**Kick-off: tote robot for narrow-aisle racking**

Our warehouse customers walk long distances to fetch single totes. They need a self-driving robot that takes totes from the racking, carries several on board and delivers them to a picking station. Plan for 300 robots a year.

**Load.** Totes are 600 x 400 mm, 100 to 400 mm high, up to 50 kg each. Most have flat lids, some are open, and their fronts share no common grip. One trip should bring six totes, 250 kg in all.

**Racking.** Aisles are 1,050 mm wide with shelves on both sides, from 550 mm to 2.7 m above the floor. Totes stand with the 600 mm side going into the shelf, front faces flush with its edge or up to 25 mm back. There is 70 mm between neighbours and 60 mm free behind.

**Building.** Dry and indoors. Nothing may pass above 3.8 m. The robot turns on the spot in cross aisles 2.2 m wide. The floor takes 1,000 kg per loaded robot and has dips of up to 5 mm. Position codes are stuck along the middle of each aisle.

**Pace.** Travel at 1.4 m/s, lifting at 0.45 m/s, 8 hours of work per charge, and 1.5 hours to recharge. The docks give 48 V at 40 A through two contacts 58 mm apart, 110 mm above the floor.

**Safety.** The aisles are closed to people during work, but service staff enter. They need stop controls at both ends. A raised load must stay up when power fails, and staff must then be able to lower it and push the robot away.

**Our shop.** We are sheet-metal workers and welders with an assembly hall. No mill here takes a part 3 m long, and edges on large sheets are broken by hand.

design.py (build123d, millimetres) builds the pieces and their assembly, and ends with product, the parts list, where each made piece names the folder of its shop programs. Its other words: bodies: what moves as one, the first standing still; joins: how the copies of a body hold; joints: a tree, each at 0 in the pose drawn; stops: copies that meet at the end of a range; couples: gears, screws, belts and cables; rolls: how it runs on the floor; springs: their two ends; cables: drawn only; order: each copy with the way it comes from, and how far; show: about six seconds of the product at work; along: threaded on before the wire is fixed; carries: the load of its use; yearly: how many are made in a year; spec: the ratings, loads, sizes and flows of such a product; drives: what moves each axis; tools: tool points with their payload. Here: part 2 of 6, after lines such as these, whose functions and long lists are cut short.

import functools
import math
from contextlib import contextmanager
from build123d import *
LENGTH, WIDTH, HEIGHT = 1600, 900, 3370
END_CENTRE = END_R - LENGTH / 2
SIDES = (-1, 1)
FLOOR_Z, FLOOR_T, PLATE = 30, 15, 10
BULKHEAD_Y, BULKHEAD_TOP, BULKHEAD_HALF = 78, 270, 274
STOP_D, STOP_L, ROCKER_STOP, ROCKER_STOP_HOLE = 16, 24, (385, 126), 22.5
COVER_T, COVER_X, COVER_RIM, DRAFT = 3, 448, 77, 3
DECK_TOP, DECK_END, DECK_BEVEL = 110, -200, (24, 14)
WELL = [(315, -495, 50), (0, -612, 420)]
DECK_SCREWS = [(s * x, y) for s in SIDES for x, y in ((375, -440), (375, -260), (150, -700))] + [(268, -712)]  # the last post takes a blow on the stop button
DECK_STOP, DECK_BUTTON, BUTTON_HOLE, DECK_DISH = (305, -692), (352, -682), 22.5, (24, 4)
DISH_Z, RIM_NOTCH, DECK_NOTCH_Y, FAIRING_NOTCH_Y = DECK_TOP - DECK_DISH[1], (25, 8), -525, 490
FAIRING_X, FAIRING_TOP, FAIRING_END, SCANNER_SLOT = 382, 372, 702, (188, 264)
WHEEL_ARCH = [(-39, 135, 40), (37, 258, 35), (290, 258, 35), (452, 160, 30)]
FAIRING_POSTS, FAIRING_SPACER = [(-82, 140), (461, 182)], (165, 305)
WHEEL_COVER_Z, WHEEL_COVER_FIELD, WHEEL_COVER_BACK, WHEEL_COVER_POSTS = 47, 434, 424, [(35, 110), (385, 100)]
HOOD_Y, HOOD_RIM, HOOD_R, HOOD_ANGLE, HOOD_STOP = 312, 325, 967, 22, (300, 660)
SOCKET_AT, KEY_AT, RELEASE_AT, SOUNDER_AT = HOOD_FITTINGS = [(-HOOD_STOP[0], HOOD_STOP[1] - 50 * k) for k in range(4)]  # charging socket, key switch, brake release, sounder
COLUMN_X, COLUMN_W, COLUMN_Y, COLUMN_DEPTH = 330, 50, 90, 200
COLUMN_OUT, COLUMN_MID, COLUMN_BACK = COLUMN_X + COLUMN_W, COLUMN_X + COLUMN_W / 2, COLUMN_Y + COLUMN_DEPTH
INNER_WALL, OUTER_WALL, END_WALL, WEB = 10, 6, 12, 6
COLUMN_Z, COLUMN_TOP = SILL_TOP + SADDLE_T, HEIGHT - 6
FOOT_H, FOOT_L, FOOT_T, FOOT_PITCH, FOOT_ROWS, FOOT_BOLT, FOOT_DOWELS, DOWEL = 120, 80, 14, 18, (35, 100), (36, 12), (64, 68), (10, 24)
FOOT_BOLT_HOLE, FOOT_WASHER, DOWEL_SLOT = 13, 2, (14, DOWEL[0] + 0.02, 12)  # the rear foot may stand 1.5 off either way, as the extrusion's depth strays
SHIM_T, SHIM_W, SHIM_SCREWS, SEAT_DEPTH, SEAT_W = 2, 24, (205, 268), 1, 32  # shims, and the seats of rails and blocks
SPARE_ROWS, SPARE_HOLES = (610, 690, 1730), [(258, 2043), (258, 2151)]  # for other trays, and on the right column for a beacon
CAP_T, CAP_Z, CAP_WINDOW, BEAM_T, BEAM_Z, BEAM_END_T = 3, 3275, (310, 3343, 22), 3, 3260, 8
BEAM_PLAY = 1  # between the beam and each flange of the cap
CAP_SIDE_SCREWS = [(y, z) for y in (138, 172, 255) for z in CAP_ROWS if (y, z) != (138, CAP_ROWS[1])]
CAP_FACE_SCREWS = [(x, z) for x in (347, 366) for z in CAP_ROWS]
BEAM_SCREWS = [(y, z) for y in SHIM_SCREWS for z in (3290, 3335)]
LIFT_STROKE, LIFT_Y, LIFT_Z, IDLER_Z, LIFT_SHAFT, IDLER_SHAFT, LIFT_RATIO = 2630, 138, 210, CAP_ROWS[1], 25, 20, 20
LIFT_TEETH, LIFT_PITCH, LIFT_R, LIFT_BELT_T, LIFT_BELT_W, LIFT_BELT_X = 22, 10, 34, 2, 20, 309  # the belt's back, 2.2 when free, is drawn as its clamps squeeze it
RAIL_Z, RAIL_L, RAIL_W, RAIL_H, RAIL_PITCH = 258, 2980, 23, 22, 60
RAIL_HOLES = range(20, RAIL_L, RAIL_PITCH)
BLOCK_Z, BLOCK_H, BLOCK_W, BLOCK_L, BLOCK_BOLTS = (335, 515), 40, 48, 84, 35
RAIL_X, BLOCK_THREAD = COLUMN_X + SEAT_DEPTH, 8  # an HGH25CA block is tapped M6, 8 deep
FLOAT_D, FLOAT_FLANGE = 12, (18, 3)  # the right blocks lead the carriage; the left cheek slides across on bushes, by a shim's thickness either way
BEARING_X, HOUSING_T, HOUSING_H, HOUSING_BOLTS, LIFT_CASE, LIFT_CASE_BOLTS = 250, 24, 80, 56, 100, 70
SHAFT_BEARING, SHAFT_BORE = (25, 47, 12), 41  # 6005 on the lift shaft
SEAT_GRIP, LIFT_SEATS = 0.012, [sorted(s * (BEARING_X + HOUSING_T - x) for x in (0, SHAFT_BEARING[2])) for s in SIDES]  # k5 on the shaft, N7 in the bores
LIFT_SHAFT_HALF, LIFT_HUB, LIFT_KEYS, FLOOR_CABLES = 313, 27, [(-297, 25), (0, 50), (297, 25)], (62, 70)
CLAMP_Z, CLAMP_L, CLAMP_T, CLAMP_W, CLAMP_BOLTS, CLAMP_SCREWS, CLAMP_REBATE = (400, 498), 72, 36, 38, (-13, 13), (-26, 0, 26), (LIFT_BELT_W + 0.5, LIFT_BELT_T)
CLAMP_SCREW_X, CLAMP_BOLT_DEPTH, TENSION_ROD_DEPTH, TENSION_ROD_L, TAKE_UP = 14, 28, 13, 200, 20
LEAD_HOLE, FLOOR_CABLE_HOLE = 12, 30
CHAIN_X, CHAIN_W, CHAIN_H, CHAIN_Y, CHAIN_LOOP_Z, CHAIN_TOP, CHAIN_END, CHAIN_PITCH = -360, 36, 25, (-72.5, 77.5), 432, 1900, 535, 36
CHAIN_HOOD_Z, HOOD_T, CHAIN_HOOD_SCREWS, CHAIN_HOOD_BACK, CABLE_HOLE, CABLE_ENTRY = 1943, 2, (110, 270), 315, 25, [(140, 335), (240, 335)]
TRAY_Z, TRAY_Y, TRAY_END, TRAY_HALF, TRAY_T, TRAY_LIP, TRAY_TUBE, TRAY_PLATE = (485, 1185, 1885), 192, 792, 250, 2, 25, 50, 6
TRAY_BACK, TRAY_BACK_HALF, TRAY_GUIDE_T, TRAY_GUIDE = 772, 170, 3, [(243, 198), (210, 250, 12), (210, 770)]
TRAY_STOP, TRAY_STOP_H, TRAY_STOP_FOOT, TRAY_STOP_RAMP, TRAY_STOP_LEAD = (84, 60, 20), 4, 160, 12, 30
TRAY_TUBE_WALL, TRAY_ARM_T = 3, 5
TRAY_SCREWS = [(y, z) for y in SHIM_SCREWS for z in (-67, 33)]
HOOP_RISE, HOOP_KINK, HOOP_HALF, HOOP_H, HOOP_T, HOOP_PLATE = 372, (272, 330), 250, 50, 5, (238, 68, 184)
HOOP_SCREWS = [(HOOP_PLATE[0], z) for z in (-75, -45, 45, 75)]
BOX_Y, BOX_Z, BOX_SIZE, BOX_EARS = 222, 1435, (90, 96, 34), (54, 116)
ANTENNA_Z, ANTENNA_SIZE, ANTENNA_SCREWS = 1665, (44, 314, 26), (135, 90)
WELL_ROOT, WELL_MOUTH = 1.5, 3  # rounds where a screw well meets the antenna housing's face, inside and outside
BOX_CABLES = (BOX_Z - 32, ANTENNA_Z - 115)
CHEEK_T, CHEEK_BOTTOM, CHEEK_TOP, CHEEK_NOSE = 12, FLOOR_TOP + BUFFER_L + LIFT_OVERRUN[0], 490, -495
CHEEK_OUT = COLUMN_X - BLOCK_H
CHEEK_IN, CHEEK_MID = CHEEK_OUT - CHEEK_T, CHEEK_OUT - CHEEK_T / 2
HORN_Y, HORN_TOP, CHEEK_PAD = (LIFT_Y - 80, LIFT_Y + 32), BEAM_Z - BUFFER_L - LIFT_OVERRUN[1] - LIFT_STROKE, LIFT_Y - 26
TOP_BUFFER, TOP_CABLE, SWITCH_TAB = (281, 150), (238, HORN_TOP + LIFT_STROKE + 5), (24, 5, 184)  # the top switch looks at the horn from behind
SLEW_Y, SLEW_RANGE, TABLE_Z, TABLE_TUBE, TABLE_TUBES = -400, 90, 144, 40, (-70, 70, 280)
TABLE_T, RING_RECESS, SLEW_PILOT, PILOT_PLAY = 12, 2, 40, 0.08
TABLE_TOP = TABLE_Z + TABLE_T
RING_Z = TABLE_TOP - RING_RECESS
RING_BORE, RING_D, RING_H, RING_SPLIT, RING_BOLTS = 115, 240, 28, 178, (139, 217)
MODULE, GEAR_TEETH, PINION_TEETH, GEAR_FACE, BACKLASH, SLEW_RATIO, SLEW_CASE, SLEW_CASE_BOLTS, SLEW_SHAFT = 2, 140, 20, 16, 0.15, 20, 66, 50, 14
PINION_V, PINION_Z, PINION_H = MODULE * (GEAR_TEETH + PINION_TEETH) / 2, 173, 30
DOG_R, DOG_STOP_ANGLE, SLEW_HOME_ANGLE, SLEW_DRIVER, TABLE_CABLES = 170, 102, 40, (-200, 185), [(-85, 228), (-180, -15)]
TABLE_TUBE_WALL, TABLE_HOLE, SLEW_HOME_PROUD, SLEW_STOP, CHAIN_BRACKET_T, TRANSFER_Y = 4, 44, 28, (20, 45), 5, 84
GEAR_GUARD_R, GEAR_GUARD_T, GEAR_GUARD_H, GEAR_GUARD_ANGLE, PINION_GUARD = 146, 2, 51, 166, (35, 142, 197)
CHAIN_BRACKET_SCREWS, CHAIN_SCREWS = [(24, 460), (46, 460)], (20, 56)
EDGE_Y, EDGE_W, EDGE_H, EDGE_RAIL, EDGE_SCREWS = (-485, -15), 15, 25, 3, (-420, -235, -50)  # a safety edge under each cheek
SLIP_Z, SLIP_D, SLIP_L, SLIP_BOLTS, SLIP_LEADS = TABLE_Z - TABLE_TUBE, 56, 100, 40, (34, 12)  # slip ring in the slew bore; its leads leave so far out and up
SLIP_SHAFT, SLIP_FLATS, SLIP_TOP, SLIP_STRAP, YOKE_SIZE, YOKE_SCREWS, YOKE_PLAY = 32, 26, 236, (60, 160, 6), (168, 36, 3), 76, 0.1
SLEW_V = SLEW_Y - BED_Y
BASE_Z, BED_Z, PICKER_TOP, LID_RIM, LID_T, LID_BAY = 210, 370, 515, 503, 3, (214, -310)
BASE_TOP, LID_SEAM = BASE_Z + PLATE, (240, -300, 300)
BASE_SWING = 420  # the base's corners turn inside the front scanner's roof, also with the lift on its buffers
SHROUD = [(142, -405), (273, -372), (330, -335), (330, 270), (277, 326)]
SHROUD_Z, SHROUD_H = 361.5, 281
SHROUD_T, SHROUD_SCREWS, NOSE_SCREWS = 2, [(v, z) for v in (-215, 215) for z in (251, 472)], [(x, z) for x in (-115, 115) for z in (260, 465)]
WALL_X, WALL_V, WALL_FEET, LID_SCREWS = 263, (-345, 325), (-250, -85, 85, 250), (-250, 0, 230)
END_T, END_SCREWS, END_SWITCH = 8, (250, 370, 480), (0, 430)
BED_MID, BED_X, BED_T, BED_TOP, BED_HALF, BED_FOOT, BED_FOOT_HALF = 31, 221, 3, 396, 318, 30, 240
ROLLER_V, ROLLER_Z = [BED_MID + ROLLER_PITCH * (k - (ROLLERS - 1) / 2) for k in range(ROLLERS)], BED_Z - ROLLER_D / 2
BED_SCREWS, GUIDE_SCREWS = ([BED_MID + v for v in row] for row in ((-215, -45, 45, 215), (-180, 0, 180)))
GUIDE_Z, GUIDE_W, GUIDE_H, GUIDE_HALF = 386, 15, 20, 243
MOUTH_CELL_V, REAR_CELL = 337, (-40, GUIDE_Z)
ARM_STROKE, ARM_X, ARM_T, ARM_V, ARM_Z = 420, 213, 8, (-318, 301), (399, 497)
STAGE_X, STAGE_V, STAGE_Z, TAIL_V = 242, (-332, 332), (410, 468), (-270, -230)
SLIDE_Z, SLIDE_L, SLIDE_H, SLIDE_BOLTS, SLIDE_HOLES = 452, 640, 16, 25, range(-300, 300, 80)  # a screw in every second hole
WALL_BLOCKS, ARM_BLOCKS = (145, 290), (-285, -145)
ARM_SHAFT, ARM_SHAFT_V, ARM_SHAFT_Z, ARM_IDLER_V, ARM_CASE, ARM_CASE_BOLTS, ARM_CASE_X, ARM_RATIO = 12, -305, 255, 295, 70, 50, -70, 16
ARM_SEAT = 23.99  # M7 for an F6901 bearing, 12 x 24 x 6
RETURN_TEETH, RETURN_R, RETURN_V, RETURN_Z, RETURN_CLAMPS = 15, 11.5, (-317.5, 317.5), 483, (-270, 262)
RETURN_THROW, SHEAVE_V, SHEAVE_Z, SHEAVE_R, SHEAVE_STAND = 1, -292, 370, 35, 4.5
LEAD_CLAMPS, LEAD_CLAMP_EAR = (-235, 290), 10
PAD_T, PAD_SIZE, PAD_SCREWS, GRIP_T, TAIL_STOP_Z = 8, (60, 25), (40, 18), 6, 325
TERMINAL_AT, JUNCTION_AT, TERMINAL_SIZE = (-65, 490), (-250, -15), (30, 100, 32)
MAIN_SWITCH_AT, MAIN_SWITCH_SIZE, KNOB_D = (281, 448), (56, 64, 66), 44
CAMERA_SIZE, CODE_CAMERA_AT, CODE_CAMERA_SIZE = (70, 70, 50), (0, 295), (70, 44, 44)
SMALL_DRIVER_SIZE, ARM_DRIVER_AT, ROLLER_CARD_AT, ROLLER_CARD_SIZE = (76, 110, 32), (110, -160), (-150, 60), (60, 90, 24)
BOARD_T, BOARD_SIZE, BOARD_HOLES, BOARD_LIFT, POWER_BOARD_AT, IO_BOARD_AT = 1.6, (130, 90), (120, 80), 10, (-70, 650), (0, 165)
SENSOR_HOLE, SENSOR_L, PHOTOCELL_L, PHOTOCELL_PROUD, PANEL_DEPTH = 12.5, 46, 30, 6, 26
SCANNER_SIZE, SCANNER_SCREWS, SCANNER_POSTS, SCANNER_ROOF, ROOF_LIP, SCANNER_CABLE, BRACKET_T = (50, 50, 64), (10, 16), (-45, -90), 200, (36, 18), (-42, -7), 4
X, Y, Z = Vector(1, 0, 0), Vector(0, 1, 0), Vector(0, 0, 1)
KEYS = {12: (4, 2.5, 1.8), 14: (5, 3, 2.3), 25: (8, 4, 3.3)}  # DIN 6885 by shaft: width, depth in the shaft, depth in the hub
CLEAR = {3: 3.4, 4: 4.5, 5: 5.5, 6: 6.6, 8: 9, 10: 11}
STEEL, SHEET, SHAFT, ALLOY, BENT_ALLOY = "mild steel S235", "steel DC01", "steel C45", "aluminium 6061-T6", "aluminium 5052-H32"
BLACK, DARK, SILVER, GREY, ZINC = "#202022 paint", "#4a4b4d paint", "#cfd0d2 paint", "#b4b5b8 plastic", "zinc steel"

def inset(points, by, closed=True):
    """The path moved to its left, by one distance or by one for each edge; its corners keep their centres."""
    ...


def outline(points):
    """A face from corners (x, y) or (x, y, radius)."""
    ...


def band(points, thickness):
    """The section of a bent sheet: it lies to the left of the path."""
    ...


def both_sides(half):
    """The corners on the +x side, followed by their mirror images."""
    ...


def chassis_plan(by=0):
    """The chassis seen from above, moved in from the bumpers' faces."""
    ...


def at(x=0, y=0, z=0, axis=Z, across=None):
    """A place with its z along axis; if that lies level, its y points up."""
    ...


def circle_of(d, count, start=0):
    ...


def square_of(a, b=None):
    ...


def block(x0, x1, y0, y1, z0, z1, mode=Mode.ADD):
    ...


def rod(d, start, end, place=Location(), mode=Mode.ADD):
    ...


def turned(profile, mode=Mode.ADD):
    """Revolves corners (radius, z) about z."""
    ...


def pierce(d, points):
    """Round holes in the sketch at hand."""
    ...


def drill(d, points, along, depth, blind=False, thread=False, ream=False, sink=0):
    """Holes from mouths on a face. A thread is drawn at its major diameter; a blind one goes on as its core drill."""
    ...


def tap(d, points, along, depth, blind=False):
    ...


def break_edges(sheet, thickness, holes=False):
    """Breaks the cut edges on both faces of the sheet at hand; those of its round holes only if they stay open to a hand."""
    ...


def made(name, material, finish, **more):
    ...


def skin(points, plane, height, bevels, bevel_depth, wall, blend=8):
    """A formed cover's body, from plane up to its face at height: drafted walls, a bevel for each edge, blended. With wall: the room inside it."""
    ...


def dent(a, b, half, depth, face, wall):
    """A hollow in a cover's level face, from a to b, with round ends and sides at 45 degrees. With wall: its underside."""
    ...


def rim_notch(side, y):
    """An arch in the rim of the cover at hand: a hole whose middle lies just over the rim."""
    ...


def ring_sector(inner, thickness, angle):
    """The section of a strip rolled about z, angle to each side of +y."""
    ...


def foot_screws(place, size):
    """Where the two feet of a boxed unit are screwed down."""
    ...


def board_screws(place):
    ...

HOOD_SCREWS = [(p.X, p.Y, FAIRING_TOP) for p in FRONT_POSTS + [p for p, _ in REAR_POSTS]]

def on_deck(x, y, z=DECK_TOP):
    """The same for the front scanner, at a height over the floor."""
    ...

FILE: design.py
# ---------------------------------------------------------------- covers

def deck_skin(wall=0):
    plan = chassis_plan(WIDTH / 2 - COVER_X)
    apex, right = inset([(-WIDTH, 0), *[plan[k] for k in (-1, 0, 1)], (WIDTH, 0)], 4)[2], plan[1]
    back, (well, well_nose) = DECK_END + 60, WELL
    half = [apex, (COVER_X, right[1] + 4, right[2]), (COVER_X, back, 35), (well[0], back, 35), well, well_nose]
    wide = DECK_BEVEL[0]
    body = skin(both_sides(half), Plane.XY.offset(COVER_RIM - 8), DECK_TOP - COVER_RIM + 8, [wide, wide, 8, 8, 8, 8, 8, 8, wide, wide], DECK_BEVEL[1], wall)
    return body.cut(dent(DECK_STOP, DECK_BUTTON, *DECK_DISH, DECK_TOP, wall)).solid()


@made("Deck cover", "ABS", GREY)
def make_deck_cover():
    with BuildPart() as deck:
        add(deck_skin())
        add(deck_skin(COVER_T), mode=Mode.SUBTRACT)
        block(-WIDTH, WIDTH, -LENGTH, DECK_END, COVER_RIM, HEIGHT, Mode.INTERSECT)
        drill(CLEAR[5], [(*p, DECK_TOP) for p in DECK_SCREWS] + [on_deck(0, y) for y in SCANNER_POSTS], -Z, COVER_T)
        drill(LEAD_HOLE + 4, [on_deck(*SCANNER_CABLE)], -Z, COVER_T)
        drill(BUTTON_HOLE, [(*DECK_STOP, DISH_Z), (*DECK_BUTTON, DISH_Z)], -Z, COVER_T)
        for s in SIDES:
            rim_notch(s, DECK_NOTCH_Y)
    return deck.part


def fairing_skin(side, wall=0):
    low, high = SCANNER_SLOT
    below, toe = COVER_RIM - 45, DECK_END - 45
    corners = [((toe, below, 22), 8), ((WHEEL_ARCH[0][0], below, 20), 8), *[(p, 8) for p in WHEEL_ARCH], ((WHEEL_ARCH[-1][0], below, 20), 8), ((FAIRING_END, below, 32), 24),
               ((FAIRING_END, low, 30), 8), ((492, low, 20), 8), ((392, high, 9), 8), ((FAIRING_END, high, 30), 24), ((FAIRING_END, FAIRING_TOP, 38), 24),
               ((-45, FAIRING_TOP, 65), 24), ((-180, DECK_TOP + 2, 20), DECK_BEVEL[1]), ((toe, DECK_TOP + 2, 22), 8)]
    body = skin([p for p, _ in corners], Plane.YZ.offset(FAIRING_X - 8), COVER_X - FAIRING_X + 8, [b for _, b in corners], DECK_BEVEL[0], wall)
    return body if side > 0 else body.mirror(Plane.YZ)


def fairing(side):
    with BuildPart() as cover:
        add(fairing_skin(side))
        add(fairing_skin(side, COVER_T), mode=Mode.SUBTRACT)
        block(side * FAIRING_X, side * WIDTH, DECK_END + 1, LENGTH, COVER_RIM, HEIGHT, Mode.INTERSECT)
        drill(CLEAR[5], [(side * COVER_X, y, z) for y, z in [*FAIRING_POSTS, FAIRING_SPACER]], X * -side, COVER_T)
        rim_notch(side, FAIRING_NOTCH_Y)
    return cover.part


@made("Right fairing", "ABS", GREY)
def make_right_fairing():
    return fairing(1)


@made("Left fairing", "ABS", GREY)
def make_left_fairing():
    return fairing(-1)


def wheel_cover_skin(side, wall=0):
    arch = inset([(WHEEL_ARCH[0][0], WHEEL_COVER_Z, 22), (WHEEL_ARCH[-1][0], WHEEL_COVER_Z, 22), *WHEEL_ARCH[::-1]], [0, -1, -1, -1, -1, -1])
    back, sunk = WHEEL_COVER_BACK - 6, COVER_X - WHEEL_COVER_FIELD
    body = skin(arch, Plane.YZ.offset(back), COVER_X - back, 4, 4, wall, blend=4.5)
    mouth, field = 16 - wall * math.tan(math.pi / 8), WHEEL_COVER_FIELD - wall
    dish = [(Plane.YZ.offset(x) * outline([(y, z, 44 - by) for y, z, _ in inset(arch, by)])).outer_wire() for x, by in ((field, mouth + sunk), (field + sunk + 4, mouth - 4))]
    body = body.cut(Solid.make_loft(dish, ruled=True)).solid()
    return body if side > 0 else body.mirror(Plane.YZ)


def wheel_cover(side):
    with BuildPart() as cover:
        add(wheel_cover_skin(side))
        add(wheel_cover_skin(side, COVER_T), mode=Mode.SUBTRACT)
        block(side * WHEEL_COVER_BACK, side * WIDTH, -LENGTH, LENGTH, 0, HEIGHT, Mode.INTERSECT)
        drill(CLEAR[5], [(side * WHEEL_COVER_FIELD, y, z) for y, z in WHEEL_COVER_POSTS], X * -side, COVER_T)
    return cover.part


@made("Right wheel cover", "ABS", "#55565a plastic")
def make_right_wheel_cover():
    return wheel_cover(1)


@made("Left wheel cover", "ABS", "#55565a plastic")
def make_left_wheel_cover():
    return wheel_cover(-1)


def hood_skin(wall=0):
    angle = math.radians(HOOD_ANGLE)
    apex = HOOD_R / math.cos(angle) - END_CENTRE
    plan = both_sides([(COLUMN_OUT, HOOD_Y, 20), (COLUMN_OUT, apex - COLUMN_OUT * math.tan(angle), 20), (0, apex, HOOD_R)])
    return skin(plan, Plane.XY.offset(HOOD_RIM - 8), FAIRING_TOP - HOOD_RIM + 8, 6, 6, wall)


@made("Rear hood", "ABS", "#cfd0d2 plastic")
def make_rear_hood():
    with BuildPart() as hood:
        add(hood_skin())
        add(hood_skin(COVER_T), mode=Mode.SUBTRACT)
        block(-WIDTH, WIDTH, 0, LENGTH, HOOD_RIM, HEIGHT, Mode.INTERSECT)
        drill(CLEAR[5], HOOD_SCREWS, -Z, COVER_T)
        drill(KNOB_D + 4, [(*MAIN_SWITCH_AT, FAIRING_TOP)], -Z, COVER_T)
        drill(BUTTON_HOLE, [(*p, FAIRING_TOP) for p in (HOOD_STOP, *HOOD_FITTINGS)], -Z, COVER_T)
    return hood.part


def lid_skin(wall=0):
    (x0, v0), (x1, v1) = SHROUD[-2:]
    back = v1 + 40
    outer = [(*p, 30) for p in SHROUD[:-1]] + [(x0 + (x1 - x0) * (back - v0) / (v1 - v0), back, 16)]
    half = [*outer[:-1], (x1 - 4, v1 + 4, 12), (x1 - 4, back, 16), (LID_BAY[0], back, 16), (*LID_BAY, 12)]
    bevels = [9, 9, 9, 9, 4, 4, 4, 4]
    body = skin(both_sides(half), Plane.XY.offset(LID_RIM - 5), PICKER_TOP - LID_RIM + 5, bevels + bevels[-2::-1] + [9], 9, wall, blend=7)
    return body.cut(*[dent(*[(s * LID_SEAM[0], v) for v in LID_SEAM[1:]], 2, 1.5, PICKER_TOP, wall) for s in SIDES]).solid()


@made("Picker lid", "ABS", "#2c2c2e plastic")
def make_picker_lid():
    with BuildPart() as lid:
        add(lid_skin())
        add(lid_skin(LID_T), mode=Mode.SUBTRACT)
        block(-WIDTH, WIDTH, -LENGTH, SHROUD[-1][1], LID_RIM, HEIGHT, Mode.INTERSECT)
        drill(CLEAR[4], [(s * (WALL_X + PLATE / 2), v, PICKER_TOP) for s in SIDES for v in LID_SCREWS], -Z, LID_T)
    return lid.part


# ---------------------------------------------------------------- mast

def column_section(side):
    """The extrusion: thick walls where screws go in, two rooms for cables, and a groove that is masked from the paint.
    The groove is 4.5 wider than the rail on each side, as the extrusion may bow so far: the rail follows its straight row of screws, not the groove.
    Their holes are spotted through the column's own rail, so the two pitches agree over the whole length."""
    room = (COLUMN_DEPTH - 2 * END_WALL - WEB) / 2
    with BuildSketch() as section:
        RectangleRounded(COLUMN_W, COLUMN_DEPTH, 3)
        with Locations(*[(side * (INNER_WALL - OUTER_WALL) / 2, s * (room + WEB) / 2) for s in SIDES]):
            RectangleRounded(COLUMN_W - INNER_WALL - OUTER_WALL, room, 1.5, mode=Mode.SUBTRACT)
        with Locations((-side * COLUMN_W / 2, LIFT_Y - COLUMN_Y - COLUMN_DEPTH / 2)):
            Rectangle(2 * SEAT_DEPTH, SEAT_W, mode=Mode.SUBTRACT)
    return section.sketch


def column(side):
    """About its own middle; y and z of the holes are the robot's."""
    middle, out = COLUMN_Y + COLUMN_DEPTH / 2, X * side
    inner = lambda points: [(-side * COLUMN_W / 2, y - middle, z) for y, z in points]
    outer = lambda points: [(side * COLUMN_W / 2, y - middle, z) for y, z in points]
    seat = lambda heights: [(side * (RAIL_X - COLUMN_MID), LIFT_Y - middle, z) for z in heights]
    end = lambda s, points: [(side * (x - COLUMN_MID), s * COLUMN_DEPTH / 2, z) for x, z in points]
    with BuildPart() as mast:
        extrude(Pos(0, 0, COLUMN_Z) * column_section(side), COLUMN_TOP - COLUMN_Z)
        tap(6, seat([RAIL_Z + z for z in RAIL_HOLES]), out, INNER_WALL - SEAT_DEPTH)
        tap(8, inner([(y, tray + z) for tray in TRAY_Z for y, z in TRAY_SCREWS + [(y, z + HOOP_RISE) for y, z in HOOP_SCREWS]] + BEAM_SCREWS), out, INNER_WALL)
        tap(8, inner([(y, z) for y in SHIM_SCREWS for z in SPARE_ROWS]), out, INNER_WALL)
        drill(IDLER_SHAFT, seat([IDLER_Z]), out, COLUMN_W - SEAT_DEPTH, ream=True)
        tap(6, outer(CAP_SIDE_SCREWS), -out, OUTER_WALL)
        tap(5, outer([FAIRING_SPACER]), -out, OUTER_WALL)
        drill(CABLE_HOLE, outer([CABLE_ENTRY[side > 0]]), -out, OUTER_WALL)
        for s in SIDES:
            tap(8, end(s, [(COLUMN_MID + k * FOOT_PITCH / 2, COLUMN_Z + z) for k in SIDES for z in FOOT_ROWS]), Y * -s, END_WALL)
            drill(DOWEL[0], end(s, [(COLUMN_MID, COLUMN_Z + FOOT_DOWELS[1])]), Y * -s, END_WALL, ream=True)
            tap(6, end(s, CAP_FACE_SCREWS), Y * -s, END_WALL)
        if side > 0:
            tap(4, outer([(BOX_Y + y, BOX_Z + z) for y, z in square_of(*BOX_EARS)] + [(BOX_Y, ANTENNA_Z + s * z) for s in SIDES for z in ANTENNA_SCREWS]), -out, OUTER_WALL)
            tap(5, outer(SPARE_HOLES), -out, OUTER_WALL)
            drill(LEAD_HOLE, outer([(BOX_Y, z) for z in BOX_CABLES]), -out, OUTER_WALL)
            drill(LEAD_HOLE, inner([TOP_CABLE]), out, INNER_WALL)
        else:
            tap(5, end(-1, [(-CHAIN_X, CHAIN_TOP - z) for z in CHAIN_SCREWS]), Y, END_WALL)
            drill(CABLE_HOLE, end(-1, [(-CHAIN_X - 2, CHAIN_HOOD_Z)]), Y, END_WALL)
            tap(5, outer([(y, CHAIN_HOOD_Z) for y in CHAIN_HOOD_SCREWS]), -out, OUTER_WALL)
    return mast.part


@made("Right column", "aluminium 6063-T6", "#e6e5e2 paint")
def make_right_column():
    return column(1)


@made("Left column", "aluminium 6063-T6", "#e6e5e2 paint")
def make_left_column():
    return column(-1)


@made("Mast foot", STEEL, BLACK)
def make_mast_foot():
    """Its two seats are masked from the paint. Dowels take the shear into column and saddle."""
    with BuildPart() as foot:
        extrude(Plane.YZ * band([(0, FOOT_H), (0, 0), (FOOT_L, 0)], FOOT_T), COLUMN_W / 2, both=True)
        drill(CLEAR[8], [(s * FOOT_PITCH / 2, 0, z) for s in SIDES for z in FOOT_ROWS], Y, FOOT_T)
        drill(FOOT_BOLT_HOLE, [(s * FOOT_BOLT[1], FOOT_BOLT[0], 0) for s in SIDES], Z, FOOT_T)
        drill(DOWEL[0], [(0, FOOT_DOWELS[0], FOOT_T)], -Z, FOOT_T, ream=True)
        drill(DOWEL[0], [(0, FOOT_T, FOOT_DOWELS[1])], -Y, FOOT_T, ream=True)
    return foot.part


def shim(size, holes, d):
    """All of one thickness: it leaves room to slide a part in between the columns, and goes in after it."""
    with BuildPart() as plate:
        with BuildSketch():
            RectangleRounded(*size, 3)
            pierce(CLEAR[d], holes)
        extrude(amount=SHIM_T)
    return plate.part


@made("Mast shim", SHEET, ZINC)
def make_mast_shim():
    span = SHIM_SCREWS[1] - SHIM_SCREWS[0]
    return shim((span + SHIM_W, SHIM_W), [(s * span / 2, 0) for s in SIDES], 8)


@made("Block shim", SHEET, ZINC)
def make_block_shim():
    return shim((BLOCK_W, BLOCK_BOLTS + SHIM_W), square_of(BLOCK_BOLTS), 6)


@made("Top beam", STEEL, DARK)
def make_top_beam():
    half, end = COLUMN_DEPTH / 2 - BEAM_PLAY, COLUMN_X - SHIM_T - BEAM_END_T
    with BuildPart() as beam:
        extrude(Plane.YZ * band(both_sides([(-half, COLUMN_TOP - BEAM_Z), (-half, 0, 2 * BEAM_T)]), BEAM_T), end, both=True)
        for s in SIDES:
            block(s * (LIFT_BELT_X - LIFT_BELT_W / 2 - 2), s * COLUMN_X, -COLUMN_DEPTH, -5, -1, 10, Mode.SUBTRACT)
        drill(12, [(s * x, 30 - COLUMN_DEPTH / 2, 0) for s in SIDES for x in (30, 90, 170, 230)], Z, BEAM_T)
        drill(CLEAR[8], [(s * TOP_BUFFER[0], TOP_BUFFER[1] - COLUMN_Y - COLUMN_DEPTH / 2, 0) for s in SIDES], Z, BEAM_T)
        break_edges(beam, BEAM_T, holes=True)
    return beam.part


@made("Beam end", STEEL, DARK)
def make_beam_end():
    front, back = COLUMN_Y + COLUMN_DEPTH / 2 - 5, COLUMN_BACK - BEAM_PLAY
    with BuildPart() as plate:
        with BuildSketch(Plane.YZ):
            add(outline([(front, 0), (back, 0), (back, COLUMN_TOP - BEAM_Z), (front, COLUMN_TOP - BEAM_Z, 10)]))
            pierce(CLEAR[8], [(y, z - BEAM_Z) for y, z in BEAM_SCREWS])
        extrude(amount=BEAM_END_T / 2, both=True)
    return plate.part


@made("Switch tab", STEEL, DARK)
def make_switch_tab():
    """About the top switch."""
    (wide, thick, _), high = SWITCH_TAB, BEAM_Z - TOP_CABLE[1]
    with BuildPart() as tab:
        with BuildSketch(Plane.XZ):
            add(outline(both_sides([(wide / 2, -wide / 2, 6), (wide / 2, high)])))
            pierce(SENSOR_HOLE, [(0, 0)])
        extrude(amount=-thick)
    return tab.part


@made("Top cap", BENT_ALLOY, SILVER)
def make_top_cap():
    x, y, high, middle = COLUMN_OUT + CAP_T, COLUMN_DEPTH / 2 + CAP_T, HEIGHT - CAP_Z, COLUMN_Y + COLUMN_DEPTH / 2
    half, top, corner = CAP_WINDOW
    with BuildPart() as cap:
        extrude(Plane.YZ * band(both_sides([(y, 0), (y, high, 2 * CAP_T)]), CAP_T), x - 2 * CAP_T, both=True)
        extrude(Plane.XZ * band(both_sides([(x, 0), (x, high, 2 * CAP_T)]), CAP_T), y - 2 * CAP_T, both=True)
        extrude(Plane.XZ * outline(both_sides([(half, -1), (half, top - CAP_Z, corner)])), COLUMN_DEPTH, both=True, mode=Mode.SUBTRACT)
        for s in SIDES:
            drill(CLEAR[6], [(s * x, v - middle, z - CAP_Z) for v, z in CAP_SIDE_SCREWS], X * -s, CAP_T)
            drill(CLEAR[8], [(s * x, LIFT_Y - middle, IDLER_Z - CAP_Z)], X * -s, CAP_T)
            drill(CLEAR[6], [(k * u, s * y, z - CAP_Z) for k in SIDES for u, z in CAP_FACE_SCREWS], Y * -s, CAP_T)
        break_edges(cap, CAP_T)
    return cap.part


AXLE_L = COLUMN_OUT - 0.3 - LIFT_BELT_X + 13
IDLER_AXLE = [(0, -5), (12.5, -5), (13, -4.5), (13, 0), (IDLER_SHAFT / 2, 0), (IDLER_SHAFT / 2, 26), (IDLER_SHAFT / 2 - 0.02, 26.5), (IDLER_SHAFT / 2 - 0.02, AXLE_L - 1), (IDLER_SHAFT / 2 - 1, AXLE_L), (0, AXLE_L)]
SPACER_L = LIFT_BELT_X - LIFT_HUB - BEARING_X - HOUSING_T
SHAFT_SPACER, IDLER_SPACER = ([(r + 0.1, 0), (neck, 0), (neck, SPACER_L / 2), (19, SPACER_L / 2), (19, SPACER_L), (r + 0.6, SPACER_L), (r + 0.1, SPACER_L - 0.5)]
                              for r, neck in ((LIFT_SHAFT / 2, 15.5), (IDLER_SHAFT / 2, 13)))


@made("Idler axle", SHAFT, "nickel")
def make_idler_axle():
    with BuildPart() as axle:
        turned(IDLER_AXLE)
        tap(8, [(0, 0, AXLE_L)], -Z, 20, blind=True)
    return axle.part


@made("Shaft spacer", "free-cutting steel 11SMnPb30", "blackened steel")
def make_shaft_spacer():
    """The neck bears on a bearing's inner ring, and the pulley's hub on the flange."""
    with BuildPart() as spacer:
        turned(SHAFT_SPACER)
    return spacer.part


@made("Idler spacer", "free-cutting steel 11SMnPb30", "blackened steel")
def make_idler_spacer():
    """The neck bears on a bearing's inner ring; the flange bridges the column's groove."""
    with BuildPart() as spacer:
        turned(IDLER_SPACER)
    return spacer.part


def keyed_shaft(d, half, keys, seats=()):
    with BuildPart() as shaft:
        Cylinder(d / 2, 2 * half)
        for seat in seats:
            rod(d + SEAT_GRIP, *seat)
        for z, length in keys:
            with BuildSketch(at(0, d / 2 - KEYS[d][1], z, Y, Z)):
                SlotOverall(length, KEYS[d][0])
            extrude(amount=d, mode=Mode.SUBTRACT)
    return shaft.part


@made("Lift shaft", SHAFT, "steel")
def make_lift_shaft():
    return keyed_shaft(LIFT_SHAFT, LIFT_SHAFT_HALF, LIFT_KEYS, LIFT_SEATS)


HOUSING_FOOT = LIFT_Y - BULKHEAD_Y - PLATE
HOUSING = [(-HOUSING_FOOT, -HOUSING_H / 2), (30, -HOUSING_H / 2, 25), (30, HOUSING_H / 2, 25), (-HOUSING_FOOT, HOUSING_H / 2)]


@made("Bearing housing", ALLOY, "aluminium")
def make_bearing_housing():
    floor, seat, bore = HOUSING_T - SHAFT_BEARING[2], (SHAFT_BEARING[1] - SEAT_GRIP) / 2, SHAFT_BORE / 2
    with BuildPart() as housing:
        extrude(outline(HOUSING), HOUSING_T)
        turned([(0, 0), (bore, 0), (bore, floor), (seat, floor), (seat, HOUSING_T - 0.5), (seat + 0.5, HOUSING_T), (0, HOUSING_T)], Mode.SUBTRACT)  # 6005 bearing
        tap(8, [(-HOUSING_FOOT, s * HOUSING_BOLTS / 2, HOUSING_T / 2) for s in SIDES], X, 18, blind=True)
    return housing.part


CLAMP_SCREW_PLACES = [(s * CLAMP_SCREW_X, z) for s in SIDES for z in CLAMP_SCREWS]


@made("Belt clamp", ALLOY, "black anodised aluminium")
def make_belt_clamp():
    """x from the belt's middle, y from its toothed side; the cheek lies at -x. The rebate is 0.2 shallower than the free belt's back is thick."""
    with BuildPart() as clamp:
        block(-CLAMP_W / 2, CLAMP_W / 2, -CLAMP_T, 0, -CLAMP_L / 2, CLAMP_L / 2)
        block(-CLAMP_REBATE[0] / 2, CLAMP_REBATE[0] / 2, -CLAMP_REBATE[1], 0, -CLAMP_L / 2, CLAMP_L / 2, Mode.SUBTRACT)
        drill(CLEAR[5], [(x, 0, z) for x, z in CLAMP_SCREW_PLACES], -Y, CLAMP_T)
        drill(CLEAR[8], [(0, -TENSION_ROD_DEPTH, CLAMP_L / 2)], -Z, CLAMP_L)
        tap(8, [(-CLAMP_W / 2, -CLAMP_BOLT_DEPTH, z) for z in CLAMP_BOLTS], X, 16, blind=True)
    return clamp.part


@made("Chain hood", BENT_ALLOY, SILVER)
def make_chain_hood():
    back, bend = CHAIN_HOOD_BACK - COLUMN_Y, 2 * HOOD_T
    with BuildPart() as hood:
        extrude(band([(62, back), (-HOOD_T, back, bend), (-HOOD_T, -42, bend), (44, -42)], HOOD_T), 18, both=True)
        drill(CLEAR[5], [(0, y - COLUMN_Y, 0) for y in CHAIN_HOOD_SCREWS], -X, HOOD_T)
    return hood.part


def drafted_box(size, corner, blend, wall=0):
    """A moulded housing's body, or with wall the room inside it."""
    wide, high, deep = size
    with BuildPart() as body:
        with BuildSketch() as rim:
            RectangleRounded(wide - 2 * wall, high - 2 * wall, corner - wall)
        extrude(rim.sketch, deep - wall, taper=1.5)
        fillet(body.edges().group_by(Axis.Z)[-1], blend - wall)
    return body.part.solid()


BOX_SHAPE, ANTENNA_SHAPE = (BOX_SIZE, 8, 5), (ANTENNA_SIZE, 16, 12)


@made("Button box", "PC-ABS", "#a9aaad plastic")
def make_button_box():
    body, room = drafted_box(*BOX_SHAPE), drafted_box(*BOX_SHAPE, COVER_T)
    with BuildPart() as box:
        with BuildSketch():
            RectangleRounded(BOX_EARS[0] + 16, BOX_EARS[1] + 16, 7)
        extrude(amount=COVER_T, taper=1.5)
        add(body)
        fillet([e for e in box.edges().filter_by(Axis.X).filter_by_position(Axis.Z, 1, COVER_T + 1) if abs(e.center().Y) < BOX_EARS[1] / 2], 1.5)
        add(room, mode=Mode.SUBTRACT)
        drill(BUTTON_HOLE, [(0, 0, BOX_SIZE[2])], -Z, COVER_T)
        drill(CLEAR[4], [(*p, COVER_T) for p in square_of(*BOX_EARS)], -Z, COVER_T)
    return box.part


def well_rims(shape):
    """The edges of the screw wells in the top face."""
    return [wire.edge() for wire in shape.faces().filter_by(Plane.XY).sort_by(Axis.Z)[-1].inner_wires()]


def antenna_room():
    """The room inside the housing, around its two screw wells."""
    room = drafted_box(*ANTENNA_SHAPE, COVER_T).cut(*[Solid.make_cone(7, 7.7, ANTENNA_SIZE[2], Plane((0, s * ANTENNA_SCREWS[0], 0))) for s in SIDES]).solid()
    return room.fillet(WELL_ROOT, well_rims(room))


@made("Antenna housing", "PC", "translucent light grey plastic")
def make_antenna_housing():
    """Opal polycarbonate: it is the status lamp's diffuser, and glows to the front, the side and the rear."""
    body, room, wells = drafted_box(*ANTENNA_SHAPE), antenna_room(), [(0, s * ANTENNA_SCREWS[0], COVER_T) for s in SIDES]
    with BuildPart() as housing:
        add(body)
        add(room, mode=Mode.SUBTRACT)
        with Locations(*wells):
            Cone(4.3, 5, ANTENNA_SIZE[2], align=(Align.CENTER, Align.CENTER, Align.MIN), mode=Mode.SUBTRACT)
        fillet(well_rims(housing.part), WELL_MOUTH)
        drill(CLEAR[4], wells, -Z, COVER_T)
    return housing.part

# ---------------------------------------------------------------- trays and hoops (z = 0 is the tray's floor)

@made("Tray pan", SHEET, BLACK)
def make_tray_pan():
    t, long, back = TRAY_T, TRAY_END - TRAY_Y, TRAY_BACK - TRAY_Y
    with BuildPart() as pan:
        extrude(Plane.XZ * band(both_sides([(-TRAY_HALF, TRAY_LIP), (-TRAY_HALF, -t, 2 * t)]), t), long, dir=Y)
        block(-TRAY_BACK_HALF - 2 * t, TRAY_BACK_HALF + 2 * t, back - 4 * t, long, -t, 0, Mode.SUBTRACT)
        extrude(Plane.YZ * band([(back - 50, -t), (back, -t, 2 * t), (back, TRAY_LIP)], t), TRAY_BACK_HALF, both=True)
        for s in SIDES:
            drill(10, [(s * TRAY_HALF, long - 70, TRAY_LIP / 2 + 1)], X * -s, t)
        break_edges(pan, t)
    return pan.part


@made("Tray guide", STEEL, BLACK)
def make_tray_guide():
    """It keeps the tote within 7 of the middle, where the arms find it."""
    with BuildPart() as guide:
        extrude(band(TRAY_GUIDE, TRAY_GUIDE_T), TRAY_LIP / 2, both=True)
    return guide.part


RAMP_RUN, LEAD_RUN = (TRAY_STOP_H / math.tan(math.radians(angle)) for angle in (TRAY_STOP_RAMP, TRAY_STOP_LEAD))


@made("Tray stop", STEEL, BLACK)
def make_tray_stop():
    """y from the beam's face."""
    (wide, long, high), foot = TRAY_STOP, TRAY_STOP_FOOT - TRAY_Y
    with BuildPart() as stop:
        extrude(Plane.YZ * outline([(-long, TRAY_STOP_H - high), (0, TRAY_STOP_H - high), (0, 0), (foot, 0), (foot - RAMP_RUN, TRAY_STOP_H), (LEAD_RUN - long, TRAY_STOP_H), (-long, 0)]), wide / 2, both=True)
    return stop.part


def square_tube(size, wall, half):
    with BuildPart() as tube:
        with BuildSketch(Plane.YZ):
            RectangleRounded(size, size, 1.5 * wall)
            RectangleRounded(size - 2 * wall, size - 2 * wall, 0.5 * wall, mode=Mode.SUBTRACT)
        extrude(amount=half, both=True)
        drill(6, [(0, 0, -size / 2)], Z, wall)  # vent for welding
    return tube.part


@made("Tray beam", STEEL, BLACK)
def make_tray_beam():
    return square_tube(TRAY_TUBE, TRAY_TUBE_WALL, COLUMN_X - SHIM_T - TRAY_PLATE)


@made("Tray arm", STEEL, BLACK)
def make_tray_arm():
    long = TRAY_END - TRAY_Y - TRAY_TUBE - 16
    with BuildPart() as arm:
        extrude(Plane.YZ * outline([(0, -TRAY_TUBE + 2), (260, -TRAY_TUBE + 2, 60), (long, -14, 5), (long, 0), (0, 0)]), TRAY_ARM_T / 2, both=True)
    return arm.part


@made("Tray plate", STEEL, BLACK)
def make_tray_plate():
    with BuildPart() as plate:
        with BuildSketch(Plane.YZ):
            add(outline([(-7, -81, 6), (92, -81, 6), (92, 47, 6), (-7, 47, 6)]))
            pierce(CLEAR[8], [(y - TRAY_Y, z) for y, z in TRAY_SCREWS])
        extrude(amount=TRAY_PLATE / 2, both=True)
    return plate.part


HOOP_PATH = both_sides([(COLUMN_X - TRAY_PLATE, 210), (COLUMN_X - TRAY_PLATE, 234, 12), (*HOOP_KINK, 8), (HOOP_HALF, LENGTH / 2, 12)])


@made("Guard hoop", STEEL, BLACK)
def make_guard_hoop():
    with BuildPart() as hoop:
        extrude(band(HOOP_PATH, HOOP_T), HOOP_H / 2, both=True)
    return hoop.part


@made("Hoop plate", STEEL, BLACK)
def make_hoop_plate():
    with BuildPart() as plate:
        with BuildSketch(Plane.YZ):
            RectangleRounded(*HOOP_PLATE[1:], 6)
            pierce(CLEAR[8], [(0, z) for _, z in HOOP_SCREWS])
        extrude(amount=TRAY_PLATE / 2, both=True)
    return plate.part


# ---------------------------------------------------------------- carriage and slew

def block_bolts():
    return [(LIFT_Y + y, block_z + z) for block_z in BLOCK_Z for y, z in square_of(BLOCK_BOLTS)]


CLAMP_BOLT_Y, CHEEK_LOW = LIFT_Y - LIFT_R - CLAMP_BOLT_DEPTH, BLOCK_Z[0] - BLOCK_L / 2 - 2


def cheek(side):
    """The pad for the blocks is milled, and the left one's holes for the bushes are reamed, after welding. The lower belt clamp slides in the slot."""
    knee, (horn, back), face = BULKHEAD_Y - 8, HORN_Y, side * CHEEK_T / 2
    with BuildPart() as plate:
        with BuildSketch(Plane.YZ):
            add(outline([(CHEEK_NOSE, CHEEK_BOTTOM, 6), (knee, CHEEK_BOTTOM, 10), (knee, CHEEK_LOW, 12), (back, CHEEK_LOW, 6), (back, HORN_TOP, 3), (horn, HORN_TOP, 15),
                         (horn, CHEEK_TOP, 10), (10, CHEEK_TOP, 10), (10, BASE_Z - 10, 20), (-70, BASE_Z - 10, 60), (-220, TABLE_TOP + 8, 60), (CHEEK_NOSE, TABLE_TOP + 8, 6)]))
            with Locations((CLAMP_BOLT_Y, CLAMP_Z[0])):
                SlotCenterToCenter(CLAMP_BOLTS[1] - CLAMP_BOLTS[0] + TAKE_UP, CLEAR[8], rotation=90, mode=Mode.SUBTRACT)
        extrude(amount=CHEEK_T / 2, both=True)
        break_edges(plate, CHEEK_T)
        block(face - side * SEAT_DEPTH, face, CHEEK_PAD, back, CHEEK_LOW, HORN_TOP, Mode.SUBTRACT)
        drill(CLEAR[6] if side > 0 else FLOAT_D, [(-face, *p) for p in block_bolts()], X * side, CHEEK_T, ream=side < 0)
        drill(CLEAR[6], [(-face, TRANSFER_Y, ROLLER_Z)], X * side, CHEEK_T)
        tap(4, [(0, y, CHEEK_BOTTOM) for y in EDGE_SCREWS], Z, 10, blind=True)
        drill(CLEAR[8], [(-face, CLAMP_BOLT_Y, CLAMP_Z[1] + z) for z in CLAMP_BOLTS], X * side, CHEEK_T)
        if side < 0:
            tap(6, [(face, *p) for p in CHAIN_BRACKET_SCREWS], X, CHEEK_T)
    return plate.part


@made("Carriage cheek", STEEL, BLACK)
def make_carriage_cheek():
    return cheek(1)


@made("Left carriage cheek", STEEL, BLACK)
def make_left_carriage_cheek():
    return cheek(-1)


FLOAT_L, FLOAT_R = CHEEK_T - SEAT_DEPTH + 2 * SHIM_T, FLOAT_D / 2 - 0.025
FLOAT_BUSH = [(CLEAR[6] / 2, -FLOAT_FLANGE[1]), (FLOAT_FLANGE[0] / 2, -FLOAT_FLANGE[1]), (FLOAT_FLANGE[0] / 2, 0), (FLOAT_R, 0), (FLOAT_R, FLOAT_L - 0.4), (FLOAT_R - 0.4, FLOAT_L), (CLEAR[6] / 2, FLOAT_L)]


@made("Float bush", "phosphor bronze", "bronze")
def make_float_bush():
    """Its screw clamps it to the block. It centres itself in the cheek's greased hole before that is tightened."""
    with BuildPart() as bush:
        turned(FLOAT_BUSH)
    return bush.part


def dog_track(angle):
    """A place on the stop dog's circle, by its angle from the nose."""
    return DOG_R * math.sin(math.radians(angle)), -DOG_R * math.cos(math.radians(angle))


@made("Carriage table", STEEL, BLACK)
def make_carriage_table():
    """The ring's seat and the reducer's pilot are milled in one set-up after welding, and fix the gears' centres within 0.12."""
    with BuildPart() as table:
        with BuildSketch():
            add(outline(both_sides([(150, -162, 60), (CHEEK_IN, CHEEK_NOSE - SLEW_Y), (CHEEK_IN, TABLE_TUBES[-1] + 28)])))
            pierce(RING_SPLIT + 4, [(0, 0)])
            pierce(TABLE_HOLE, TABLE_CABLES)
            with Locations((165, 200)):
                RectangleRounded(150, 90, 20, mode=Mode.SUBTRACT)
        extrude(amount=TABLE_T)
        rod(RING_D + 2 * PILOT_PLAY, TABLE_T - RING_RECESS, TABLE_T, mode=Mode.SUBTRACT)
        drill(SLEW_PILOT + PILOT_PLAY, [(0, PINION_V, TABLE_T)], -Z, TABLE_T, ream=True)
        drill(CLEAR[8], [(*p, 0) for p in circle_of(RING_BOLTS[1], 8, 22.5)], Z, TABLE_T)
        drill(CLEAR[5], [(x, PINION_V + y, TABLE_T) for x, y in square_of(SLEW_CASE_BOLTS)], -Z, TABLE_T)
        drill(CLEAR[10], [(*dog_track(s * DOG_STOP_ANGLE), TABLE_T) for s in SIDES], -Z, TABLE_T)
        drill(SENSOR_HOLE, [(*dog_track(SLEW_HOME_ANGLE), TABLE_T)], -Z, TABLE_T)
        tap(4, [(*p, TABLE_T) for p in foot_screws(SLEW_DRIVER, SMALL_DRIVER_SIZE) + foot_screws(JUNCTION_AT, TERMINAL_SIZE)], -Z, TABLE_T)
    return table.part


@made("Carriage tube", STEEL, BLACK)
def make_carriage_tube():
    return square_tube(TABLE_TUBE, TABLE_TUBE_WALL, CHEEK_IN)


SLIP_SCREWS = circle_of(SLIP_BOLTS, 4, 45)


@made("Slip ring strap", STEEL, BLACK)
def make_slip_ring_strap():
    """It bridges two tubes. Its holes are drilled after welding, from the ring's seat."""
    with BuildPart() as strap:
        Box(*SLIP_STRAP, align=(Align.CENTER, Align.CENTER, Align.MAX))
        drill(CLEAR[4], [(*p, 0) for p in SLIP_SCREWS], -Z, SLIP_STRAP[2])
    return strap.part


@made("Slip ring yoke", SHEET, ZINC)
def make_slip_ring_yoke():
    """It turns the slip ring by its flats, and puts no side load on it: the picker is slewed once before the housing's screws are tightened."""
    long, wide, thick = YOKE_SIZE
    with BuildPart() as yoke:
        with BuildSketch():
            RectangleRounded(long, wide, 8)
            RectangleRounded(SLIP_SHAFT + 2, SLIP_FLATS + 2 * YOKE_PLAY, 3, mode=Mode.SUBTRACT)
            pierce(CLEAR[4], [(s * YOKE_SCREWS, 0) for s in SIDES])
        extrude(amount=thick)
    return yoke.part


@made("Gear guard", SHEET, BLACK)
def make_gear_guard():
    with BuildPart() as guard:
        extrude(ring_sector(GEAR_GUARD_R, GEAR_GUARD_T, GEAR_GUARD_ANGLE), GEAR_GUARD_H, dir=Z)
    return guard.part


@made("Pinion guard", SHEET, BLACK)
def make_pinion_guard():
    half, start, end = PINION_GUARD
    with BuildPart() as guard:
        extrude(band(both_sides([(half, start), (half, end, 2 * GEAR_GUARD_T)]), GEAR_GUARD_T), GEAR_GUARD_H)
    return guard.part


@made("Slew stop", SHAFT, ZINC)
def make_slew_stop():
    with BuildPart() as stop:
        rod(SLEW_STOP[0], 0, SLEW_STOP[1])
        tap(10, [(0, 0, 0)], Z, 18, blind=True)
    return stop.part


@made("Chain bracket", STEEL, BLACK)
def make_chain_bracket():
    """It passes outside the circle that the picker sweeps."""
    face, low, bend = CHAIN_Y[0] + CHAIN_H / 2, CHAIN_LOOP_Z + 16, 2 * CHAIN_BRACKET_T
    with BuildPart() as bracket:
        extrude(Pos(0, 0, low) * band([(CHAIN_X - CHAIN_W / 2, face), (CHAIN_X + CHAIN_W / 2 + 4, face, bend), (-CHEEK_OUT, 6, bend), (-CHEEK_OUT, HORN_Y[0])], CHAIN_BRACKET_T), CHAIN_END - low)
        drill(CLEAR[6], [(-CHEEK_OUT, *p) for p in CHAIN_BRACKET_SCREWS], -X, CHAIN_BRACKET_T)
        tap(5, [(CHAIN_X, face, CHAIN_END - z) for z in CHAIN_SCREWS], Y, CHAIN_BRACKET_T)
    return bracket.part


def gear_section(teeth):
    """Involute teeth of 20 degrees, one of them on +x."""
    pitch = MODULE * teeth / 2
    base, tip, root = pitch * math.cos(math.radians(20)), pitch + MODULE, pitch - 1.25 * MODULE
    unwound = lambda r: math.tan(a := math.acos(min(base / r, 1))) - a
    half = lambda r: (math.pi * MODULE - BACKLASH) / (4 * pitch) + unwound(pitch) - unwound(r)
    spot = lambda r, a: Vector(r * math.cos(a), r * math.sin(a))
    foot, step, edges = root + 0.38 * MODULE, 2 * math.pi / teeth, []
    heel = half(foot) + 0.15 * MODULE / root
    for a in (step * k for k in range(teeth)):
        for s in SIDES:
            edges.append(Edge.make_three_point_arc(*(spot(r, a + s * half(r)) for r in (foot, pitch, tip))))
            edges.append(Edge.make_line(spot(foot, a + s * half(foot)), spot(root, a + s * heel)))
        edges.append(Edge.make_line(spot(tip, a - half(tip)), spot(tip, a + half(tip))))
        edges.append(Edge.make_line(spot(root, a + heel), spot(root, a + step - heel)))
    return Face(Wire(edges))


GEAR_H, GEAR_TIP, PINION_TIP = BASE_Z - RING_Z - RING_H, MODULE * (GEAR_TEETH / 2 + 1), MODULE * (PINION_TEETH / 2 + 1)
GEAR_TEETH_Z, PINION_TEETH_Z, PILOT_R = (4, 4 + GEAR_FACE), (PINION_H - GEAR_FACE - 2, PINION_H), RING_BORE / 2 - 0.03
GEAR_BLANK = [(46, -4), (PILOT_R - 0.8, -4), (PILOT_R, -3.2), (PILOT_R, 0), (85, 0), (85, GEAR_TEETH_Z[0]), (GEAR_TIP, GEAR_TEETH_Z[0]), (GEAR_TIP, GEAR_TEETH_Z[1]), (85, GEAR_TEETH_Z[1]), (85, GEAR_H),
              (PILOT_R, GEAR_H), (PILOT_R, GEAR_H + 3.2), (PILOT_R - 0.8, GEAR_H + 4), (46, GEAR_H + 4), (45, GEAR_H + 3), (45, -3)]
PINION_BLANK = [(SLEW_SHAFT / 2, 0), (14.5, 0), (15, 0.5), (15, PINION_TEETH_Z[0]), (PINION_TIP, PINION_TEETH_Z[0]), (PINION_TIP, PINION_H), (SLEW_SHAFT / 2, PINION_H)]


def toothed(blank, teeth, span):
    """Cuts the gaps between the teeth of the blank at hand."""
    rim = Face(Wire.make_circle(MODULE * (teeth / 2 + 2)), [gear_section(teeth).outer_wire()])
    turned(blank)
    extrude(Pos(0, 0, span[0] - 0.5) * rim, span[1] - span[0] + 1, dir=Z, mode=Mode.SUBTRACT)


@made("Slew gear", SHAFT, "blackened steel")
def make_slew_gear():
    with BuildPart() as gear:
        toothed(GEAR_BLANK, GEAR_TEETH, GEAR_TEETH_Z)
        drill(CLEAR[8], [(*p, GEAR_H) for p in circle_of(RING_BOLTS[0], 8, 22.5)], -Z, GEAR_H)
    return gear.part


@made("Slew pinion", "alloy steel 42CrMo4", "blackened steel")
def make_slew_pinion():
    width, _, deep = KEYS[SLEW_SHAFT]
    with BuildPart() as pinion:
        toothed(PINION_BLANK, PINION_TEETH, PINION_TEETH_Z)
        block(0, SLEW_SHAFT / 2 + deep, -width / 2, width / 2, 0, PINION_H, Mode.SUBTRACT)
    return pinion.part


# ---------------------------------------------------------------- picker

WALL_MID, BED_SCREW_X = WALL_X + PLATE / 2, BED_X - 16
PICKER_UNITS = [(ARM_DRIVER_AT, SMALL_DRIVER_SIZE), (ROLLER_CARD_AT, ROLLER_CARD_SIZE), (CODE_CAMERA_AT, CODE_CAMERA_SIZE)]
TAIL_STOPS = [(TAIL_V[0] - STOP_D / 2, TAIL_STOP_Z), (TAIL_V[1] + ARM_STROKE + STOP_D / 2, TAIL_STOP_Z)]


def slide_bolts(blocks):
    return [(block_v + v, SLIDE_Z + z) for block_v in blocks for v, z in square_of(SLIDE_BOLTS)]


def pad_bolts(clamp_v):
    return [(clamp_v + v, RETURN_Z + z) for v, z in square_of(*PAD_SCREWS)]


def arm_case_bolts():
    return [(ARM_CASE_X + x, ARM_SHAFT_V + v) for x, v in square_of(ARM_CASE_BOLTS)]


@made("Picker base", ALLOY, "aluminium")
def make_picker_base():
    with BuildPart() as base:
        with BuildSketch():
            add(outline(both_sides([(138, -396, 30), (290, -358), (290, 338)])))
            with Locations((0, SLEW_V)):
                Circle(BASE_SWING, mode=Mode.INTERSECT)
            pierce(RING_BORE + 0.3, [(0, SLEW_V)])
            with Locations(*[(s * 135, 240) for s in SIDES]):
                RectangleRounded(80, 130, 20, mode=Mode.SUBTRACT)
        extrude(amount=PLATE)
        drill(CLEAR[8], [(x, SLEW_V + v, PLATE) for x, v in [*circle_of(RING_BOLTS[0], 8, 22.5), dog_track(0)]], -Z, PLATE)
        drill(CLEAR[5], [(*p, PLATE) for p in [(s * WALL_MID, v) for s in SIDES for v in WALL_FEET] + arm_case_bolts()], -Z, PLATE)
        tap(5, [(s * BED_SCREW_X, v, PLATE) for s in SIDES for v in BED_SCREWS], -Z, PLATE)
        tap(4, [(*p, PLATE) for unit in PICKER_UNITS for p in foot_screws(*unit)] + [(s * YOKE_SCREWS, SLEW_V, PLATE) for s in SIDES], -Z, PLATE)
        tap(3, [(*p, PLATE) for p in board_screws(IO_BOARD_AT)], -Z, PLATE)
    return base.part


@made("Picker wall", ALLOY, "black anodised aluminium")
def make_picker_wall():
    (nose, mouth), top, face = WALL_V, PICKER_TOP - LID_T, PLATE / 2
    with BuildPart() as wall:
        with BuildSketch(Plane.YZ):
            add(outline([(nose, BASE_TOP), (mouth, BASE_TOP), (mouth, top - 15), (mouth - 13, top - 15), (mouth - 28, top), (nose, top)]))
            with Locations((-15, 340)):
                RectangleRounded(340, 150, 30, mode=Mode.SUBTRACT)
            with Locations((ARM_IDLER_V, ARM_SHAFT_Z)):
                SlotCenterToCenter(10, CLEAR[8], mode=Mode.SUBTRACT)
        extrude(amount=face, both=True)
        drill(ARM_SEAT, [(face, ARM_SHAFT_V, ARM_SHAFT_Z)], -X, PLATE, ream=True)
        drill(CLEAR[3], [(face, *p) for p in slide_bolts(WALL_BLOCKS) + pad_bolts(RETURN_CLAMPS[1])], -X, PLATE)
        drill(CLEAR[8], [(face, *p) for p in TAIL_STOPS], -X, PLATE)
        tap(4, [(face, *p) for p in SHROUD_SCREWS], -X, PLATE)
        tap(5, [(0, v, BASE_TOP) for v in WALL_FEET], Z, 12, blind=True)
        tap(5, [(0, nose, z) for z in END_SCREWS], Y, 14, blind=True)
        tap(4, [(0, v, top) for v in LID_SCREWS], -Z, 10, blind=True)
    return wall.part


@made("Picker end plate", ALLOY, "black anodised aluminium")
def make_picker_end_plate():
    with BuildPart() as plate:
        with BuildSketch(Plane.XZ):
            add(outline(both_sides([(WALL_X + PLATE, BASE_TOP), (WALL_X + PLATE, PICKER_TOP - LID_T)])))
            with Locations((0, 305)):
                RectangleRounded(400, 50, 20, mode=Mode.SUBTRACT)
        extrude(amount=END_T)
        drill(CLEAR[5], [(s * WALL_MID, 0, z) for s in SIDES for z in END_SCREWS], -Y, END_T)
        tap(4, [(x, 0, z) for x, z in NOSE_SCREWS], -Y, END_T)
        drill(SENSOR_HOLE, [(x, 0, z) for x, z in (END_SWITCH, REAR_CELL)], -Y, END_T)
    return plate.part


@made("Side shroud", BENT_ALLOY, BLACK)
def make_side_shroud():
    seam, front, rear, end = SHROUD[1:]
    with BuildPart() as shroud:
        extrude(band([(seam[0] + 2, seam[1] + 1), (*front, 6), (*rear, 6), end], SHROUD_T), SHROUD_H / 2, both=True)
        drill(CLEAR[4], [(front[0], v, z - SHROUD_Z) for v, z in SHROUD_SCREWS], -X, SHROUD_T)
        break_edges(shroud, SHROUD_T)
    return shroud.part


@made("Nose shroud", BENT_ALLOY, BLACK)
def make_nose_shroud():
    crease, seam = SHROUD[:2]
    with BuildPart() as shroud:
        extrude(band(both_sides([(-seam[0], seam[1]), (-crease[0], crease[1], 6)]), SHROUD_T), SHROUD_H / 2, both=True)
        drill(CLEAR[4], [(x, crease[1], z - SHROUD_Z) for x, z in NOSE_SCREWS], Y, SHROUD_T)
        break_edges(shroud, SHROUD_T)
    return shroud.part


@made("Bed side", SHEET, BLACK)
def make_bed_side():
    """About the middle of the rollers, so that it serves either side."""
    web, eye = BED_X + BED_T, MOUTH_CELL_V - BED_MID
    with BuildPart() as side:
        extrude(Plane.XZ * band([(web - BED_FOOT, BASE_TOP), (web, BASE_TOP, 2 * BED_T), (web, BED_TOP)], BED_T), BED_HALF, both=True)
        for s in SIDES:
            block(0, WIDTH, s * BED_FOOT_HALF, s * LENGTH, 0, ROLLER_Z - 45, Mode.SUBTRACT)
        drill(CLEAR[5], [(BED_SCREW_X, v - BED_MID, BASE_TOP) for v in BED_SCREWS], Z, BED_T)
        drill(CLEAR[6], [(web, v - BED_MID, ROLLER_Z) for v in ROLLER_V], -X, BED_T)
        drill(CLEAR[5], [(web, v - BED_MID, GUIDE_Z) for v in GUIDE_SCREWS], -X, BED_T)
        drill(SENSOR_HOLE, [(web, s * eye, GUIDE_Z) for s in SIDES], -X, BED_T)
        tap(4, [(web, s * (LEAD_CLAMPS[1] - BED_MID), SHEAVE_Z - SHEAVE_R + LEAD_CLAMP_EAR) for s in SIDES], -X, BED_T)
    return side.part


@made("Tote guide", "acetal (POM)", "black plastic")
def make_tote_guide():
    with BuildPart() as guide:
        extrude(outline([(0, -GUIDE_HALF), (0, GUIDE_HALF), (-4, GUIDE_HALF), (-GUIDE_W, GUIDE_HALF - 45, 40), (-GUIDE_W, 45 - GUIDE_HALF, 40), (-4, -GUIDE_HALF)]), GUIDE_H / 2, both=True)
        tap(5, [(0, v - BED_MID, 0) for v in GUIDE_SCREWS], -X, GUIDE_W)
    return guide.part
